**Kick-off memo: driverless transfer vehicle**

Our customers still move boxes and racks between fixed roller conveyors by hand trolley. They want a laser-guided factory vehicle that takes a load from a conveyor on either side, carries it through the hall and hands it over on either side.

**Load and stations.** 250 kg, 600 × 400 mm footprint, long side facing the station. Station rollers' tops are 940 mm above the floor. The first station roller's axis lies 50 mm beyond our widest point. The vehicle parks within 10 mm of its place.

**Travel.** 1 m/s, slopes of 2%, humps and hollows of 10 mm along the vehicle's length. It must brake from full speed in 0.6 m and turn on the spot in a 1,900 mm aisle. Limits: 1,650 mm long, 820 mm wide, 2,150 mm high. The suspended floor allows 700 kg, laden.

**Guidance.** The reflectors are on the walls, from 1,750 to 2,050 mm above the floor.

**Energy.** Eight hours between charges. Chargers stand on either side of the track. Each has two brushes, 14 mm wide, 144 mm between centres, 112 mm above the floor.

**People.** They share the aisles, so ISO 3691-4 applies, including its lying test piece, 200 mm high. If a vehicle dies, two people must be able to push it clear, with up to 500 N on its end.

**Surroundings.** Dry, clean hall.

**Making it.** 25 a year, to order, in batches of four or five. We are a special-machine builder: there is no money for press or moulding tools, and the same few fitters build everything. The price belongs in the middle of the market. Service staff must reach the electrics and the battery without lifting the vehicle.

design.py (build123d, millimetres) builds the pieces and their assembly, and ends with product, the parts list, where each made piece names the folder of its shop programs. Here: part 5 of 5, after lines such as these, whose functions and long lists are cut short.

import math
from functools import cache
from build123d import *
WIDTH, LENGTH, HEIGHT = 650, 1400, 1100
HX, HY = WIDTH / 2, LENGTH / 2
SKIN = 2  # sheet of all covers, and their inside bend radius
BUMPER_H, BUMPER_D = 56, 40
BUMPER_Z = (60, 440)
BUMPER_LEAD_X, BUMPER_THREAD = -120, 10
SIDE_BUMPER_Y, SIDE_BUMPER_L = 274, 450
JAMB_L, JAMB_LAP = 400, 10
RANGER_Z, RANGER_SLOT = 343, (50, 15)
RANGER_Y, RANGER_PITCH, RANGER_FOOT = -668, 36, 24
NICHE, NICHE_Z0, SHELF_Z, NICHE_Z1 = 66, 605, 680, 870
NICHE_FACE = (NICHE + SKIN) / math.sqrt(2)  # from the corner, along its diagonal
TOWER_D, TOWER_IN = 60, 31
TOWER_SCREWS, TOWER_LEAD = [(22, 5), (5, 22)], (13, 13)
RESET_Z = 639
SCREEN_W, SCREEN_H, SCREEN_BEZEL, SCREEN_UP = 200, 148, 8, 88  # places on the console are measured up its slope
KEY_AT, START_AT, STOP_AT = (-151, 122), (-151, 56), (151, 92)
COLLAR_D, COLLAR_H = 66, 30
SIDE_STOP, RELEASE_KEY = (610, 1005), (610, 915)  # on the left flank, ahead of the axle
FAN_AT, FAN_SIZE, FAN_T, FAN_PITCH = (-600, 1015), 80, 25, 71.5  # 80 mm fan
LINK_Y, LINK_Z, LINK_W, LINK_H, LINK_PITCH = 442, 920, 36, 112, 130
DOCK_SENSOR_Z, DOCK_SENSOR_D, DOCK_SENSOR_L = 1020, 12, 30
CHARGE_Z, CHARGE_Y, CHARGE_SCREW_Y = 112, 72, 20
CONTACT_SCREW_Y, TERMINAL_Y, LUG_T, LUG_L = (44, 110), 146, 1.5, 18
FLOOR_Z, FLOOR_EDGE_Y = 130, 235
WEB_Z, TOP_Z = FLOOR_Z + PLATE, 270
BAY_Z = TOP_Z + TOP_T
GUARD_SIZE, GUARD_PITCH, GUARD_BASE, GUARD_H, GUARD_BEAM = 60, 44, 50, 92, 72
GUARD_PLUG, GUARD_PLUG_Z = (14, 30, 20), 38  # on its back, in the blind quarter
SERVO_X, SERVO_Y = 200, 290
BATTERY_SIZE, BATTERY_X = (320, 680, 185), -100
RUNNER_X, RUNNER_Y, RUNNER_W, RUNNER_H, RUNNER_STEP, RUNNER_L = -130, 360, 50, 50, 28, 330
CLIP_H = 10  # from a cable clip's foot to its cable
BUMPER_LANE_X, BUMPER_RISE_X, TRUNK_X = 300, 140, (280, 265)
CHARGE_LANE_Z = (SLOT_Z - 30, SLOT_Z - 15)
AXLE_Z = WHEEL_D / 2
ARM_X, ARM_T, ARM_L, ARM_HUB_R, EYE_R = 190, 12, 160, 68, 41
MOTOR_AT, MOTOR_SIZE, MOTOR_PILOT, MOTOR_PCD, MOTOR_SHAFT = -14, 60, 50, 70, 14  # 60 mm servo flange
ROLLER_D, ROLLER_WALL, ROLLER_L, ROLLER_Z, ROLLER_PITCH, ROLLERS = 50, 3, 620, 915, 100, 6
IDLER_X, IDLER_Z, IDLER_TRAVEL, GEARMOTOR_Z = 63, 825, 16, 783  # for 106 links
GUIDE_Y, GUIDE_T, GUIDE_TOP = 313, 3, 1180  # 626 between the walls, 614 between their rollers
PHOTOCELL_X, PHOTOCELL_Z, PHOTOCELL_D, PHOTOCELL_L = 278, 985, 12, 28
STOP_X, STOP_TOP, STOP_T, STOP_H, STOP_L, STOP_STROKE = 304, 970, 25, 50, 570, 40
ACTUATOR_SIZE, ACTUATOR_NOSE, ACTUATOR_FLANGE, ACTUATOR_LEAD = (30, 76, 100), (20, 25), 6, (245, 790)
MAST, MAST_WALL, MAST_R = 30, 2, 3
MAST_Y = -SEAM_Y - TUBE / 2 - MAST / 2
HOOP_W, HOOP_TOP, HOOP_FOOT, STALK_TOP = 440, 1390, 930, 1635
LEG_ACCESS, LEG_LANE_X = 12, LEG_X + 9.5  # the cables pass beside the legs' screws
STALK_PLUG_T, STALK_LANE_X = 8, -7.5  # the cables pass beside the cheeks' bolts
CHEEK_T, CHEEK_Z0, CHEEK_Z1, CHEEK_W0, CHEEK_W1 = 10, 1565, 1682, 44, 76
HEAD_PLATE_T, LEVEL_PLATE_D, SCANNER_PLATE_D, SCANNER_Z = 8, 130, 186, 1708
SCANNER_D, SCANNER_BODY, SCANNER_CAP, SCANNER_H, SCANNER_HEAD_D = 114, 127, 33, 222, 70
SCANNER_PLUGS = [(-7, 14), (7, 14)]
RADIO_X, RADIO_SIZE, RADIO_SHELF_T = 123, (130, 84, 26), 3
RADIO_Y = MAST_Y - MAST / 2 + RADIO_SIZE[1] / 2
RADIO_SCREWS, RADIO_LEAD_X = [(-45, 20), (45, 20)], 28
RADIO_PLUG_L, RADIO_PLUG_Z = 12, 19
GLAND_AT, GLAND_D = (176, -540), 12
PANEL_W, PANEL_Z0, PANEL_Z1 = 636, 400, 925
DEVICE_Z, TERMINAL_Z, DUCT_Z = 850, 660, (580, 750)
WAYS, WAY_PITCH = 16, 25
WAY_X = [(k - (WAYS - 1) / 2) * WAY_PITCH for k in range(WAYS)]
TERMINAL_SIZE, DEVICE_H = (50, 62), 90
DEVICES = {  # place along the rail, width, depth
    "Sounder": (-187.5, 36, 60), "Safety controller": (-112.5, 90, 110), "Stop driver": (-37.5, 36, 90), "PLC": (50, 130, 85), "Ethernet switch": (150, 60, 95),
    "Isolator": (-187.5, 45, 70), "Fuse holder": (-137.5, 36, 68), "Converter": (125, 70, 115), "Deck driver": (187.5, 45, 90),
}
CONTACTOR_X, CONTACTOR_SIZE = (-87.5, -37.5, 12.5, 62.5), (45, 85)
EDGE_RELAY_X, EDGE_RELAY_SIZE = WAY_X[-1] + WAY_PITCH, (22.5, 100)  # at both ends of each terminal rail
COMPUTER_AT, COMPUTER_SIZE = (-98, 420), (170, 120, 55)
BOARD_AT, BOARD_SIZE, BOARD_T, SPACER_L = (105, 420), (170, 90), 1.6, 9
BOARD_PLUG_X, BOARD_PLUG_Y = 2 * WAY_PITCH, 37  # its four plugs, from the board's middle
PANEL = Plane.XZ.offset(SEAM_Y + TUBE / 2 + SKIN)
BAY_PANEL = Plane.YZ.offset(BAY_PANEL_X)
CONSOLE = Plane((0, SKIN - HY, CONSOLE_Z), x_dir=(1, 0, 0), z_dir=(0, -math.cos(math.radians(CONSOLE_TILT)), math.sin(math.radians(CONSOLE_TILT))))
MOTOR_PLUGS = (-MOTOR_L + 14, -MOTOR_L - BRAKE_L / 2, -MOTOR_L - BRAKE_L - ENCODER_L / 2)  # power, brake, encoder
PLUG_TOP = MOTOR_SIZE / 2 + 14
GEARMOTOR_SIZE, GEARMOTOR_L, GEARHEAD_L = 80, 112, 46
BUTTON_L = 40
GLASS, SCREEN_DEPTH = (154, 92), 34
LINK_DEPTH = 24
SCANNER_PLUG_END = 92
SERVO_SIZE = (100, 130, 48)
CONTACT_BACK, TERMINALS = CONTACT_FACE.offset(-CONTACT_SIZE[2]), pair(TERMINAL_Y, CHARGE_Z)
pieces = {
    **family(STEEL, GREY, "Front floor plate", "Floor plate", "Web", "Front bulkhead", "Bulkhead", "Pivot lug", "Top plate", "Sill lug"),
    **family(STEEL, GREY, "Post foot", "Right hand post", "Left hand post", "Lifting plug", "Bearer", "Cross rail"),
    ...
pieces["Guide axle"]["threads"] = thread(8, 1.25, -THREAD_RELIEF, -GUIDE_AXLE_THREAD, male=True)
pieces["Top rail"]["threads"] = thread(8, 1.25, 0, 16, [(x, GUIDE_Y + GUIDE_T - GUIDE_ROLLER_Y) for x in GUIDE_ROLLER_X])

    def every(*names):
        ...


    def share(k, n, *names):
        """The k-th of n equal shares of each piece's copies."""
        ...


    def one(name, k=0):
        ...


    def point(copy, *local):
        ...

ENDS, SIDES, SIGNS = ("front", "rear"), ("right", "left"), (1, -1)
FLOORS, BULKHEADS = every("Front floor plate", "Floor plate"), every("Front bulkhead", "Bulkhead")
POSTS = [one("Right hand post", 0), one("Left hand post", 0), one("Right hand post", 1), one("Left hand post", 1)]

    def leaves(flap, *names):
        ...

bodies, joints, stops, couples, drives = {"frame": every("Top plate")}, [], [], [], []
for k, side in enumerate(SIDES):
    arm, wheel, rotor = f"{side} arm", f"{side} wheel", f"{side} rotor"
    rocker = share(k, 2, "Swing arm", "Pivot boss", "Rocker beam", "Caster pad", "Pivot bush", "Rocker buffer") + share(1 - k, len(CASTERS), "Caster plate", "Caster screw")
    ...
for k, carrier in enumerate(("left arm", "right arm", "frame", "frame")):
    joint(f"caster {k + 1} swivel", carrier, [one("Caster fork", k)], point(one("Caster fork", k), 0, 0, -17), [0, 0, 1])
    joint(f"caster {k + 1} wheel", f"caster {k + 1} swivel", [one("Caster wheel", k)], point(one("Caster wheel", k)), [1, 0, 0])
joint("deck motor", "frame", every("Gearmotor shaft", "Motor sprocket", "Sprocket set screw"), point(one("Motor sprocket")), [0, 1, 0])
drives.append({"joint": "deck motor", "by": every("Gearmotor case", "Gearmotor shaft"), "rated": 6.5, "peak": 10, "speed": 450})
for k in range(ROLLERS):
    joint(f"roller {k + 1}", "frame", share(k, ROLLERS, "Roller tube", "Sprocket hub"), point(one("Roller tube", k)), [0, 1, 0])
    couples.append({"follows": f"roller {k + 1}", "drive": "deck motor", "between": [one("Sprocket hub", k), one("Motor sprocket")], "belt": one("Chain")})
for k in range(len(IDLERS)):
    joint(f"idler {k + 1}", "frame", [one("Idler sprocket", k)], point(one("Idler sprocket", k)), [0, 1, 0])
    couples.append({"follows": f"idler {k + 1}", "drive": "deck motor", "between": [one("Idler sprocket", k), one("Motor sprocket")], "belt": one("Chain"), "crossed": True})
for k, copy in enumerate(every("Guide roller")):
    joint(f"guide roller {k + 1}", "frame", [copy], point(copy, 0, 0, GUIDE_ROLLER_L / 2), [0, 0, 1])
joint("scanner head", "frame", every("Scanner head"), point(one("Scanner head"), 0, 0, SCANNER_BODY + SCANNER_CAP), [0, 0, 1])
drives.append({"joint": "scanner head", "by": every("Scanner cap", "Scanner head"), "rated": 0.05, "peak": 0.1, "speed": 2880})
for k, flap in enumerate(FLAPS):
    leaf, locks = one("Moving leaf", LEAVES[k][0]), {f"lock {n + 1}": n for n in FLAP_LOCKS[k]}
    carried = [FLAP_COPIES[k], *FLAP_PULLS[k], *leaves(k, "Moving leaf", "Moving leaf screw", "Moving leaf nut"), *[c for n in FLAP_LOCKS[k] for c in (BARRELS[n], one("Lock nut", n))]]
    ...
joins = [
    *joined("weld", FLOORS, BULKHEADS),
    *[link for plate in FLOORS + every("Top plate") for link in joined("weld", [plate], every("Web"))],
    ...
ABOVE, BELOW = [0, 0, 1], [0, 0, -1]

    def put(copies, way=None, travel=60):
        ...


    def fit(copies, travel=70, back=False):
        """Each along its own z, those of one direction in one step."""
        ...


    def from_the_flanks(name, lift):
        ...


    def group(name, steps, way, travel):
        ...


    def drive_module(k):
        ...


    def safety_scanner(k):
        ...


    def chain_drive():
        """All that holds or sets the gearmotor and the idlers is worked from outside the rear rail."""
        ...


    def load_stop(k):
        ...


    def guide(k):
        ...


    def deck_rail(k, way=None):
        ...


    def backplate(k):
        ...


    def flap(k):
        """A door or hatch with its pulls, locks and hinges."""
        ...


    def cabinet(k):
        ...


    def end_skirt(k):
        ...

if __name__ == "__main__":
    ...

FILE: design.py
    def flank(k):
        def own(*names):
            return share(k, 2, *names)

        out, inward = [SIGNS[k], 0, 0], [-SIGNS[k], 0, 0]
        return [
            *group(f"{SIDES[k]} skirt", [
                *put(own("Side skirt")), *put(own("Wheel arch"), ABOVE), *put(own("Side bumper"), out), *fit(own("Side bumper screw", "Skirt clip"), 20),
                *group(f"{SIDES[k]} contacts", [
                    *put(own("Charge block")), *put(own("Charge contact"), inward), *fit(own("Contact screw", "Terminal screw")), *fit(own("Cable lug")), *fit(own("Terminal washer")), *fit(own("Contact nut")),
                ], inward, 40), *fit(own("Charge block screw")),
            ], out, 80),
            *fit(own("Side skirt screw")), *group(f"{SIDES[k]} sill", [*put(own("Sill")), *fit(leaves(2 + k, "Fixed leaf nut"), 50)], out, 60), *fit(own("Sill screw"), 20), *flap(2 + k),
            {"group": f"{SIDES[k]} cover", "steps": [*put(own("Side cover")), *put(own("Optical link"), inward), *fit(own("Optical link screw", "Dock sensor")), *fit(own("Dock sensor nut"))]},
            {"put": [f"@{SIDES[k]} cover"], "path": [[0, 0, JAMB_LAP + 4], [SIGNS[k] * 60, 0, 0]]}, *fit(own("Side cover screw")),
        ]

    order = [
        *put(FLOORS), *put(BULKHEADS, ABOVE), *put(every("Web", "Pivot lug"), ABOVE, 220), *put(every("Top plate"), ABOVE), *fit(every("Sill lug")),
        *drive_module(0), *drive_module(1),
        *fit(every("Pivot pin"), 170), *fit(every("Pivot washer"), 30), *fit(every("Pivot nut"), 30),
        *put(every("Caster plate", "Caster fork", "Caster wheel", "Static strap"), BELOW), *fit(every("Caster screw", "Strap screw", "Floor clip", "Bay clip"), 20),
        *safety_scanner(0), *safety_scanner(1),
        *fit(every("Ranger bracket", "Servo drive", "Battery runner", "Frame dowel")), *fit(every("Tray keeper")),
        *fit(every("Ranger bracket screw", "Servo drive screw", "Runner screw", "Distance sensor")), *fit(every("Distance sensor screw")),
        *group("bay panel", [*put(every("Bay panel")), *fit(every("Computer nut"), 20), *fit(every("Board standoff"), 20, back=True), *fit(every("Rescue socket")), *fit(every("Socket nut"))], ABOVE, 60),
        *fit(every("Bay panel screw"), 20), *fit(every("Navigation computer", "Interface board")), *fit(every("Computer screw", "Board screw")),
        *group("upper frame", [
            *put(every("Post foot")), *put(POSTS, ABOVE), *fit(every("Lifting plug")), *put(every("Bearer"), ABOVE, 450), *[step for k in (0, 1) for step in put(share(k, 2, "Cross rail"), [0, -SIGNS[k], 0])],
            *fit(every("Post nut", "Cover nut", "Hood nut", "Pan nut", "Hoop nut", "Deck nut"), 30),
        ], ABOVE, 100),
        *fit(every("Frame bolt"), 40), *from_the_flanks("Frame nut", -20), *put(every("Deck pan"), ABOVE, 420), *fit(every("Pan screw")),
        *group("deck", [
            *deck_rail(1), *chain_drive(),
            *put(every("Roller tube", "Sprocket hub", "Roller spindle"), [0, -1, 0]), *fit(share(1, 2, "Spindle screw")), {"put": every("Chain"), "in_place": "opened"},
            *fit(every("Cover standoff")), *put(every("Roller comb"), BELOW, 220), *put(every("Chain cover"), [1, 0, 0], WIDTH), *fit(every("Chain cover screw")),
            *deck_rail(0, [0, -1, 0]), *fit(share(0, 2, "Spindle screw")), *load_stop(0), *load_stop(1), *fit(every("Carrier screw", "Rail grommet")),
            *guide(0), *guide(1), *fit(every("Guide wall screw"), 20),
        ], ABOVE, 420),
        *from_the_flanks("Deck bolt", 25),
        *group("hoop", [
            *put(every("Hoop beam")), *put(every("Right hoop leg", "Left hoop leg"), BELOW), *put(every("Stalk", "Radio shelf"), ABOVE), *fit(every("Gusset")), *fit(every("Stalk plug", "Beam grommet")),
            *put(every("Wireless client", "Radio plug"), ABOVE), *fit(every("Wireless client screw", "Antenna")), *fit(every("Head cheek")), *fit(every("Cheek bolt"), 80), *fit(every("Cheek nut")),
            *fit(every("Level plate")), *fit(every("Level plate screw", "Levelling screw")), *fit(share(0, 2, "Levelling nut")), *fit(share(1, 2, "Levelling nut")),
        ], [0, -1, 0], 100),
        *fit(every("Hoop screw")),
        *backplate(0), *backplate(1), *fit(every("Backplate screw")),
        *cabinet(0), *cabinet(1), *fit(every("Shell screw")),
        *end_skirt(0), *end_skirt(1), *fit(every("End skirt screw")),
        *[step for k in (0, 1) for step in group(f"{ENDS[k]} hood", [*put([one("Hood", k)]), *fit(share(k, 2, "Hood grommet"), 20)], ABOVE, 150)], *fit(every("Hood screw")),
        *group("scanner", [
            *put(every("Scanner plate")), *put(every("Scanner body", "Scanner cap", "Scanner head", "Scanner plug"), ABOVE), *fit(every("Scanner screw")),
            *group("shroud", [*put(every("Shroud foot")), *fit(every("Shroud")), *fit(every("Shroud lid"))], ABOVE, 240), *fit(every("Shroud screw"), 20),
        ], ABOVE, 60),
        *group("battery", [*put(every("Battery tray")), *fit(every("Battery")), *fit(every("Battery screw"))], [-1, 0, 0], 450), *fit(every("Tray screw", "Tray stop screw"), 30),
        *flank(0), *flank(1),
    ]


    # Field leads end in keyed plugs and power cores in lugs or ferrules, which are left out
    BEND = 3.6  # least radius, in diameters
    SENSOR, DATA, CORE, POWER, FEED = 5, 6, 6.5, 8, 9  # diameters
    GREY_LEAD, BLACK_LEAD, GREEN_LEAD, ORANGE_LEAD, RED_LEAD, YELLOW_LEAD = "#70747a plastic", "black rubber", "#3f9a3a plastic", "#e2701b plastic", "#b3261e plastic", "#e0bb22 plastic"

    RISER_X, UNDER_PANEL, TUNNEL_Z = 255, 300, (WEB_Z + TOP_Z) / 2
    STRIP_LOW, STRIP_HIGH = TERMINAL_Z - TERMINAL_SIZE[0] / 2, TERMINAL_Z + TERMINAL_SIZE[0] / 2
    DEVICE_LOW, DEVICE_HIGH = DEVICE_Z - DEVICE_H / 2, DEVICE_Z + DEVICE_H / 2
    SERVO_PLUG_X, SERVO_PLUG_Z = SERVO_X - SERVO_SIZE[0] / 2 - 8, BAY_Z + 23
    SOCKET_X, SOCKET_Z = BATTERY_X + BATTERY_SIZE[0] / 2 + 22, BAY_Z + RUNNER_STEP + SKIN + 115

    def to(x=None, y=None, z=None):
        return x, y, z

    def layer(k):
        """y of the front cabinet's k-th layer of cables, counted from the backplate."""
        return PANEL.origin.Y - 10 - 7 * k

    def cable(d, finish, start, *moves, end=0, arm=None, radius=None):
        """Straight runs with round corners. end=1 turns it to the rear; on an arm, its first bend hangs free."""
        corners = [Vector(start)]
        for move in moves:
            corners.append(Vector(*[old if new is None else new for old, new in zip(corners[-1], move)]))
        ways = [(b - a).normalized() for a, b in zip(corners, corners[1:])]
        through = [(corners[0], ways[0])]
        for k, (corner, before, after) in enumerate(zip(corners[1:], ways, ways[1:])):
            r, half = (radius or {}).get(k, BEND * d), math.radians(before.get_angle(after)) / 2
            arc = [(corner - before * r * math.tan(half), before), (corner + (after - before).normalized() * (r / math.cos(half) - r), (before + after).normalized()), (corner + after * r * math.tan(half), after)]
            through += arc[::2] if half < 0.3 or arm and k == 0 else arc
        through.append((corners[-1], ways[-1]))
        turn = (SIGNS[end], SIGNS[end], 1)
        return {"d": d, "finish": finish, "through": [[arm if arm and k < 2 else "frame", *[[round(v * s, 3) + 0 for v, s in zip(vector, turn)] for vector in pose]] for k, pose in enumerate(through)]}

    def from_below(side):
        return [to(z=UNDER_PANEL), to(x=side * RISER_X, z=PANEL_Z0)]

    def lower_duct(way):
        return [to(z=DUCT_Z[0] - 10), to(x=WAY_X[way]), to(z=STRIP_LOW)]

    def upper_duct(way):
        return [to(z=DUCT_Z[1] + 10), to(x=WAY_X[way]), to(z=STRIP_HIGH)]

    def jumper(d, finish, way, k, end):
        return cable(d, finish, (WAY_X[way], layer(k), STRIP_HIGH), to(z=DEVICE_LOW), end=end)

    def cross_link(d, finish, way, x, k, last=DEVICE_LOW):
        """In the rear cabinet: from a way along the upper duct to a device."""
        return cable(d, finish, (WAY_X[way], layer(k), STRIP_HIGH), to(z=DUCT_Z[1]), to(x=x), to(z=last), end=1)

    def to_switch(way):
        return [to(z=DUCT_Z[0] + 10), to(x=RISER_X), to(z=DUCT_Z[1] - 10), to(x=WAY_X[way]), to(z=DEVICE_LOW)]

    def bridge(d, finish, x0, x1, k, end):
        return cable(d, finish, (x0, layer(k), DEVICE_HIGH), to(z=DEVICE_HIGH + 30), to(x=x1), to(z=DEVICE_HIGH), end=end)

    def field_leads(end):
        """What is alike at both ends of the vehicle: to the terminal strip at the front, to the remote I/O at the rear."""
        def low(way):
            return lower_duct((WAYS + way) // 2 if end else way)

        def high(way):
            return upper_duct((WAYS + way) // 2 if end else way)

        def edge(side):
            return [to(z=DUCT_Z[0] - 10), to(x=side * EDGE_RELAY_X), to(z=TERMINAL_Z - DEVICE_H / 2)]

        def from_relay(side, k, x, z):
            return [(side * EDGE_RELAY_X, layer(k), TERMINAL_Z + DEVICE_H / 2), to(z=DUCT_Z[1] - 8), to(x=x), to(z=z)]

        def photocell(x, y, *way):
            return [(x, -GUIDE_Y - PHOTOCELL_L, PHOTOCELL_Z), to(y=y), *way]

        guard = one("Safety scanner base")
        tower_in, reset_in = TOWER_IN + TOWER_LEAD[0], (NICHE_FACE + BUTTON_L) / math.sqrt(2)
        links, leads = [], [
            [(BUMPER_LEAD_X, -HY, BUMPER_Z[0]), to(y=-610), to(z=160), to(y=layer(2), z=255), *from_below(-1), *edge(-1)],  # lower bumper
            [(BUMPER_LEAD_X, -HY, BUMPER_Z[1]), to(y=-660), to(z=370), to(y=layer(3)), to(x=-RISER_X), *edge(1)],  # upper bumper
            [point(guard, -GUARD_SIZE / 2 - GUARD_PLUG[0], 0, GUARD_PLUG_Z), point(guard, -80, 0, GUARD_PLUG_Z), to(x=155), to(y=layer(2)), *from_below(1), *low(11)],  # safety scanner
            [(0, RANGER_Y, RANGER_Z), to(y=layer(3)), to(x=RISER_X), *low(12)],  # distance sensor
            [(COLLAR_H - SKIN + BUTTON_L - HX, -SIDE_STOP[0], SIDE_STOP[1]), to(x=-238), to(y=layer(8), z=DEVICE_LOW), *high(7)],  # stop button
            [(BUTTON_L - HX, -RELEASE_KEY[0], RELEASE_KEY[1]), to(x=-262), to(y=layer(7), z=DEVICE_LOW), *high(5)],  # brake release, or bumper override at the rear
            [(HX - SKIN - FAN_T / 2, layer(6), FAN_AT[1] - FAN_SIZE / 2), to(z=940), to(x=RISER_X), *high(9)],  # fan
            photocell(0, -425, to(x=-RISER_X, z=DEVICE_Z + 15), to(y=layer(6)), *high(6)),  # middle beam
        ]
        for side, (tower, reset, link, beam, dock) in ((-1, (0, 0, 1, 3, 4)), (1, (15, 14, 12, 11, 10))):
            leads += [
                [(side * (HX - tower_in), tower_in - HY, SHELF_Z), to(z=SHELF_Z - 22), to(y=layer(8)), *low(tower)],
                [(side * (HX - reset_in), reset_in - HY, RESET_Z), to(side * (HX - 80), 80 - HY), to(y=layer(6)), *low(reset)],
                [(side * HX, -SIDE_BUMPER_Y, BUMPER_Z[0]), to(x=side * BUMPER_LANE_X), to(z=FLOOR_Z - CLIP_H), to(y=-585), to(x=side * BUMPER_RISE_X), to(z=160), to(y=layer(1), z=255), *from_below(side), *edge(side)],
                from_relay(side, 5, WAY_X[1 if end else 2], STRIP_HIGH),  # an edge relay's 24 V
                from_relay(side, 7, *((WAY_X[13 + side], STRIP_HIGH) if end else (WAY_X[3 + side], DEVICE_LOW))),  # its contacts
                photocell(side * PHOTOCELL_X, -415, to(x=side * RISER_X, z=DEVICE_Z), to(y=layer(3)), *high(beam)),
                [(side * (HX - DOCK_SENSOR_L), -LINK_Y, DOCK_SENSOR_Z), to(x=side * 260), to(z=DEVICE_Z - 12), to(y=layer(5)), *high(dock)],
            ]
            links.append([(side * (HX - LINK_DEPTH), -LINK_Y, 890), to(x=side * 269), to(z=IDLER_Z), to(y=layer(2)), *high(link)])  # 20 cores
        return [cable(SENSOR, GREY_LEAD, *lead, end=end) for lead in leads] + [cable(POWER, GREY_LEAD, *lead, end=end) for lead in links]

    def actuator_lead(side, way):
        start = (side * (STOP_X - ACTUATOR_SIZE[0] / 2), 0, ACTUATOR_LEAD[1])
        return cable(SENSOR, GREY_LEAD, start, to(x=side * ACTUATOR_LEAD[0]), to(y=-410), to(side * RISER_X, -470, 800), to(y=layer(0)), *upper_duct(way))

    def motor_leads(k):
        """Power and encoder to the motor's own drive; the brake, the encoder's second channel and the drive's safety lead to the front cabinet."""
        side, arm = SIGNS[k], f"{SIDES[k]} arm"
        power, brake, encoder = [(side * (ARM_X + MOTOR_AT + n), 0, AXLE_Z + PLUG_TOP) for n in MOTOR_PLUGS]

        def to_drive(x, y):
            return [*([to(y=-side * 130), to(x, -side * y)] if k else [to(x=x, y=-side * y)]), to(z=SERVO_PLUG_Z), to(x=SERVO_PLUG_X)]

        return [
            cable(POWER, ORANGE_LEAD, power, to(z=TUNNEL_Z + 5), *to_drive(abs(power[0]), SERVO_Y - 20), arm=arm, radius={0: 60}),
            cable(DATA, GREEN_LEAD, encoder, to(z=TUNNEL_Z + 25), *to_drive(80, SERVO_Y + 5), arm=arm, radius={0: 80}),
            cable(SENSOR, BLACK_LEAD, brake, to(z=TUNNEL_Z - 10), to(y=layer(0)), *from_below(side), *lower_duct((8, 6)[k]), arm=arm, radius={0: 45}),
            cable(SENSOR, GREY_LEAD, (encoder[0], -7, encoder[2]), to(z=TUNNEL_Z), to(y=layer(4)), *from_below(side), *lower_duct((7, 5)[k]), arm=arm, radius={0: 55}),
            cable(DATA, YELLOW_LEAD, (SERVO_PLUG_X, -side * (SERVO_Y + 25), SERVO_PLUG_Z), to(x=118), to(z=(345, 355)[k]), to(y=layer(6 + k)), to(x=WAY_X[4 - k]), to(z=STRIP_LOW)),
        ]

    def scanner_lead(finish, y, *last):
        start = (SCANNER_PLUG_END, MAST_Y + y, SCANNER_Z + SCANNER_PLUGS[0][1])
        loop = [to(x=168), to(z=1625), to(x=40, z=1666), to(x=STALK_LANE_X), to(z=CHEEK_Z0 - 10), to(x=0, z=1480)]
        return cable(DATA, finish, start, *loop, to(z=HOOP_TOP - 18), to(x=LEG_LANE_X), *last, radius={0: 46, 1: 36})

    def console_lead(d, finish, spot, depth, reach, *last):
        return cable(d, finish, CONSOLE.from_local_coords((*spot, -depth)), tuple(CONSOLE.from_local_coords((*spot, -depth - reach))), *(last or [to(z=DEVICE_HIGH)]))

    def board_lead(d, side, row, way):
        start = BAY_PANEL.from_local_coords((BOARD_AT[0] + side * BOARD_PLUG_X, BOARD_AT[1] + row * BOARD_PLUG_Y, SPACER_L + BOARD_T))
        return cable(d, GREY_LEAD, start, to(x=228 + 7 * side), to(y=-380), to(y=-490, z=365 + 10 * row), to(y=layer(6 + side)), to(x=WAY_X[way]), to(z=STRIP_LOW))

    def computer_lead(finish, way, y, *last):
        return cable(DATA, finish, (WAY_X[way], COMPUTER_AT[0] + y, COMPUTER_TOP), to(z=COMPUTER_TOP + 55), to(y=-440), to(z=345), to(y=layer(5)), *last)

    def charge_lead(side, way):
        """From the lug of a contact, along the skirt, through a web and the rear bulkhead."""
        z, y = (CHARGE_LANE_Z[0], 320) if way > 0 else (CHARGE_LANE_Z[1], 360)
        start = (side * (CONTACT_BACK.origin.X - 3.5), way * TERMINAL_Y, CHARGE_Z + LUG_L)
        finish, terminal = (RED_LEAD, 6) if way == side else (BLACK_LEAD, 7)
        return cable(CORE, finish, start, to(z=z), to(side * (HX - SKIN - CLIP_H), way * TERMINAL_Y + 65), to(y=y), to(x=side * 240), to(x=side * 170, z=TUNNEL_Z + 8 * side),
                     to(x=-WAY_X[terminal]), to(y=-layer(4 + side)), to(z=STRIP_LOW))

    def from_the_rear(d, finish, way, z, *moves, **more):
        return cable(d, finish, (-WAY_X[way], -layer(4), STRIP_LOW), to(z=z), *moves, **more)

    SWITCH_X, SWITCH_SIDE = DEVICES["Ethernet switch"][0], DEVICES["Ethernet switch"][0] + DEVICES["Ethernet switch"][1] / 2
    DRIVER_SIDE, COMPUTER_TOP = DEVICES["Deck driver"][0] + DEVICES["Deck driver"][1] / 2, COMPUTER_AT[1] + COMPUTER_SIZE[1] / 2

    # Rails
    #   48 V, 25 A: battery (60 Ah, BMS 100 A) > fuse 32 A > isolator > power terminals; two single cores of 10 mm2, the black one the return.
    #   48 V drives, 20 A together: power terminals > contactors 1 and 2 in series > both servo drives, which limit their inrush; 2 x 4 mm2 each, 36 A for a second.
    #   48 V charge, 25 A: right contacts > contactor 3, left contacts > contactor 4 > fuse > battery; single cores of 6 mm2. Only the docked side's
    #   contactor closes, so the other pair stays dead.
    #   24 V, 15 A: converter > power terminals > remote I/O, deck driver and the power trunk to the front strip; 11 A at most. Each branch has its
    #   fuse terminal: 10 A for the deck driver, 3.15 A for the scanner and the computer, 2 A for the others.
    #   24 V rescue, 0.6 A: an outside supply > rescue socket > front release key > both brakes. Turned, the key parts the brakes from the safety
    #   controller and opens the stop circuit, so that a dead vehicle can be pushed.
    # Loads and inputs
    #   Wheel motors and encoders: each to its servo drive (orange, green). CAN: battery > left drive > right drive > front strip > computer.
    #   Each drive's yellow lead: 24 V for its logic, the quick-stop input and both channels of safe torque off, from the safety controller.
    #   Each encoder's second channel (grey): the safety controller's speed monitor, which also chooses the scanners' fields.
    #   Brakes, 24 V 7 W: each on a tested output of the safety controller that switches both poles, with a varistor in the strip; without current they hold.
    #   Deck gearmotor with its Hall sensors: deck driver, by one cable. Scanner head: the scanner's own driver (black: 24 V, green: Ethernet).
    #   Stop actuators, 0.4 A: the stop driver reverses them, and they hold without current; its supply runs through two relay contacts of the safety controller.
    #   End switches, dock and distance sensors, optical links: PLC inputs. Board channels 1 to 6: the front towers' lamps; 7: sounder; 8: front fan.
    #   Stop buttons (two channels), safety scanners, key switches, start and reset buttons: safety controller.
    #   Bumpers: each on its own channel of an edge relay, which watches its 8k2 resistor and opens two contacts on a short (pressed) or a break.
    #   Each of the four relays has 24 V from the terminals; the front ones' contacts go to the safety controller, the rear ones' to safe inputs of the remote I/O.
    #   All rear leads, the contactors' coils and mirror contacts and the deck driver's inputs end at the remote I/O, whose trunk is Ethernet with a safe protocol.
    #   Touchscreen and wireless client: 24 V from the front strip (grey). They, the computer, scanner, PLC, safety controller and remote I/O: Ethernet switch (green).
    # Stopping
    #   Scanner field: the motors brake at 1.2 m/s2 (0.45 m), watched by the speed monitor; at rest the brakes fall and torque goes off. The contactors stay in.
    #   Stop button or bumper: the same ramp, then contactors 1 and 2 open too; the deck driver's torque and the stop driver's supply go off at once.
    #   The brakes stop a moving vehicle only if the ramp fails. The drives limit wheel torque to 60 N m; the rear casters would lift at about 75.
    # Transfer
    #   The rollers centre a load until both outer beams are clear; only then does a stop move, or the vehicle leave. The middle beam says that it is laden.
    cables = [
        *field_leads(0), *field_leads(1), *motor_leads(0), *motor_leads(1), actuator_lead(1, 14), actuator_lead(-1, 2),
        # mast
        scanner_lead(BLACK_LEAD, SCANNER_PLUGS[0][0], to(z=DEVICE_HIGH), to(WAY_X[15], layer(1), DEVICE_LOW), to(z=STRIP_HIGH)),
        scanner_lead(GREEN_LEAD, SCANNER_PLUGS[1][0], to(z=DEVICE_HIGH - 7), to(SWITCH_SIDE, layer(0) - 3)),
        cable(SENSOR, GREEN_LEAD, point(one("Radio plug"), 0, 0, RADIO_PLUG_L), to(x=RADIO_LEAD_X), to(z=HOOP_TOP - 18), to(x=LEG_LANE_X), to(z=DEVICE_Z), to(x=SWITCH_SIDE)),
        cable(SENSOR, GREY_LEAD, (GLAND_AT[0], RADIO_Y + RADIO_SIZE[1] / 2, HOOP_TOP + RADIO_PLUG_Z), to(y=-445), to(z=HOOP_TOP - MAST - 10), to(y=GLAND_AT[1]), to(z=1000), to(WAY_X[15], layer(3), 930), to(z=STRIP_HIGH)),
        # console
        console_lead(SENSOR, GREY_LEAD, KEY_AT, BUTTON_L, 25),
        console_lead(SENSOR, GREY_LEAD, START_AT, BUTTON_L, 25),
        console_lead(SENSOR, GREY_LEAD, STOP_AT, BUTTON_L - SKIN, 25, to(z=935), to(x=DEVICES["Safety controller"][0]), to(z=DEVICE_HIGH)),
        console_lead(DATA, GREEN_LEAD, (60, SCREEN_UP + 12), SCREEN_DEPTH, 45, to(z=940), to(x=SWITCH_X), to(z=DEVICE_HIGH)),
        console_lead(SENSOR, GREY_LEAD, (-60, SCREEN_UP + 12), SCREEN_DEPTH, 45, to(z=945), to(x=-RISER_X), *upper_duct(1)),
        # control cabinet
        *[jumper(POWER, GREY_LEAD, way, 1, 0) for way in (0, 2, 3, 4, 6, 8, 9, 10, 11, 13)],
        bridge(DATA, GREEN_LEAD, -80, 0, 3, 0), bridge(DATA, GREEN_LEAD, 80, 130, 3, 0),
        # bay panel
        board_lead(DATA, -1, -1, 9), board_lead(POWER, 1, -1, 10), board_lead(POWER, -1, 1, 11), board_lead(POWER, 1, 1, 12),
        computer_lead(GREY_LEAD, 15, 30, to(z=STRIP_LOW)), computer_lead(GREEN_LEAD, 14, -30, *to_switch(14)),
        cable(SENSOR, GREY_LEAD, point(one("Rescue socket"), 0, 0, -BUTTON_L), to(x=WAY_X[11]), to(y=-440), to(z=335), to(y=layer(8)), to(z=STRIP_LOW)),
        # power cabinet
        cable(POWER, RED_LEAD, (SOCKET_X, 260, SOCKET_Z), to(x=272), to(y=400), to(y=480, z=380), to(y=-layer(5)), to(z=DUCT_Z[1] - 17), to(x=-DEVICES["Fuse holder"][0]), to(z=DEVICE_LOW)),
        cable(POWER, BLACK_LEAD, (SOCKET_X, 295, SOCKET_Z), to(x=120), to(y=400), to(-WAY_X[5], 480, 380), to(y=-layer(5)), to(z=STRIP_LOW)),
        bridge(CORE, RED_LEAD, WAY_X[2], WAY_X[0], 3, 1), bridge(CORE, RED_LEAD, *CONTACTOR_X[:2], 3, 1), bridge(CORE, RED_LEAD, *CONTACTOR_X[2:], 3, 1), bridge(CORE, RED_LEAD, CONTACTOR_X[2], WAY_X[2], 5, 1),
        jumper(CORE, RED_LEAD, 0, 1, 1), cross_link(CORE, RED_LEAD, 2, CONTACTOR_X[1], 1), jumper(CORE, RED_LEAD, 4, 2, 1),  # isolator, drive contactors in and out
        cross_link(CORE, RED_LEAD, 6, CONTACTOR_X[2], 2), cross_link(CORE, RED_LEAD, 6, CONTACTOR_X[3], 3),  # charge contactors
        cross_link(CORE, BLACK_LEAD, 2, WAY_X[12], 4), cross_link(CORE, BLACK_LEAD, 1, WAY_X[13], 6),  # converter in and out, two cores each
        cross_link(CORE, BLACK_LEAD, 1, WAY_X[15], 7), cross_link(SENSOR, BLACK_LEAD, 1, WAY_X[8], 8, STRIP_HIGH),  # 24 V to the deck driver and the remote I/O
        cross_link(SENSOR, GREY_LEAD, 9, CONTACTOR_X[0], 0), cross_link(SENSOR, GREY_LEAD, 9, CONTACTOR_X[1], 5), *[jumper(SENSOR, GREY_LEAD, way, 1, 1) for way in (8, 10, 15)],  # coils; the deck driver's inputs
        cable(CORE, ORANGE_LEAD, (DRIVER_SIDE, layer(5), 868), to(x=262), to(y=-480), to(110, -440, GEARMOTOR_Z), to(x=GEARMOTOR_SIZE / 2 - 1), end=1),  # deck motor
        *[charge_lead(side, way) for side in SIGNS for way in SIGNS],
        # along the bay: both drives' supply, the power and Ethernet trunks, and CAN
        from_the_rear(FEED, RED_LEAD, 3, SERVO_PLUG_Z, to(y=SERVO_Y + 45), to(x=SERVO_PLUG_X), radius={1: 28}),
        from_the_rear(FEED, RED_LEAD, 4, SERVO_PLUG_Z, to(y=45 - SERVO_Y), to(x=SERVO_PLUG_X)),
        from_the_rear(POWER, RED_LEAD, 1, BAY_Z + CLIP_H, to(y=425), to(x=TRUNK_X[0]), to(y=-425), to(x=205), to(y=layer(7)), to(z=330), to(x=RISER_X, z=PANEL_Z0), *lower_duct(15)),
        from_the_rear(DATA, GREEN_LEAD, 8, BAY_Z + CLIP_H, to(y=400), to(x=TRUNK_X[1]), to(y=-400), to(x=WAY_X[13]), to(y=layer(4)), *to_switch(13)),
        cable(DATA, GREY_LEAD, (SOCKET_X, 210, SOCKET_Z), to(x=110), to(y=SERVO_Y - 45, z=SERVO_PLUG_Z), to(x=SERVO_PLUG_X)),
        cable(DATA, GREY_LEAD, (SERVO_X, SERVO_Y - SERVO_SIZE[1] / 2, SERVO_PLUG_Z), to(y=SERVO_SIZE[1] / 2 - SERVO_Y)),
        cable(DATA, GREY_LEAD, (SERVO_PLUG_X, -SERVO_Y - 45, SERVO_PLUG_Z), to(x=100), to(y=layer(4)), to(x=RISER_X, z=PANEL_Z0), *lower_duct(13)),
    ]

    PAYLOAD_KG = 250
    product = {
        "name": "Laser-guided transfer vehicle",
        "yearly": 25,
        "pieces": pieces,
        "bodies": bodies,
        "joins": joins,
        "joints": joints,
        "stops": stops,
        "couples": couples,
        "drives": drives,
        "cables": cables,
        "order": order,
        "rolls": {"along": [0, -1, 0], "wheels": [[f"{side} wheel", one("Tyre", k)] for k, side in enumerate(SIDES)] + [[f"caster {k + 1} wheel", copy] for k, copy in enumerate(every("Caster wheel"))]},
        "tools": [{"on": one("Deck rail"), "at": [0, 0, ROLLER_Z + ROLLER_D / 2], "payload_kg": PAYLOAD_KG}],
        "carries": [{"on": every("Roller tube"), "newtons": round(PAYLOAD_KG * 9.81)}],
        "show": [
            {"move": {"roll": 800, "scanner head": 540}, "seconds": 1.5},
            {"move": {"right stop": -STOP_STROKE, "left stop": -STOP_STROKE, "scanner head": 1080}, "seconds": 1.6, "steady": True},
            {"move": {"deck motor": 810, "scanner head": 1800}, "seconds": 1.8, "steady": True},
            {"move": {"right stop": 0, "left stop": 0, "scanner head": 2340}, "seconds": 1.6, "steady": True},
            {"move": {"roll": 0, "scanner head": 2880}, "seconds": 1.5},
        ],
        "spec": {"size": [LENGTH + 2 * BUMPER_D, WIDTH + 2 * BUMPER_D, SCANNER_Z + SCANNER_H], "grams": 420000, "volts": 48, "watts": 280, "run_hours": 8},
    }
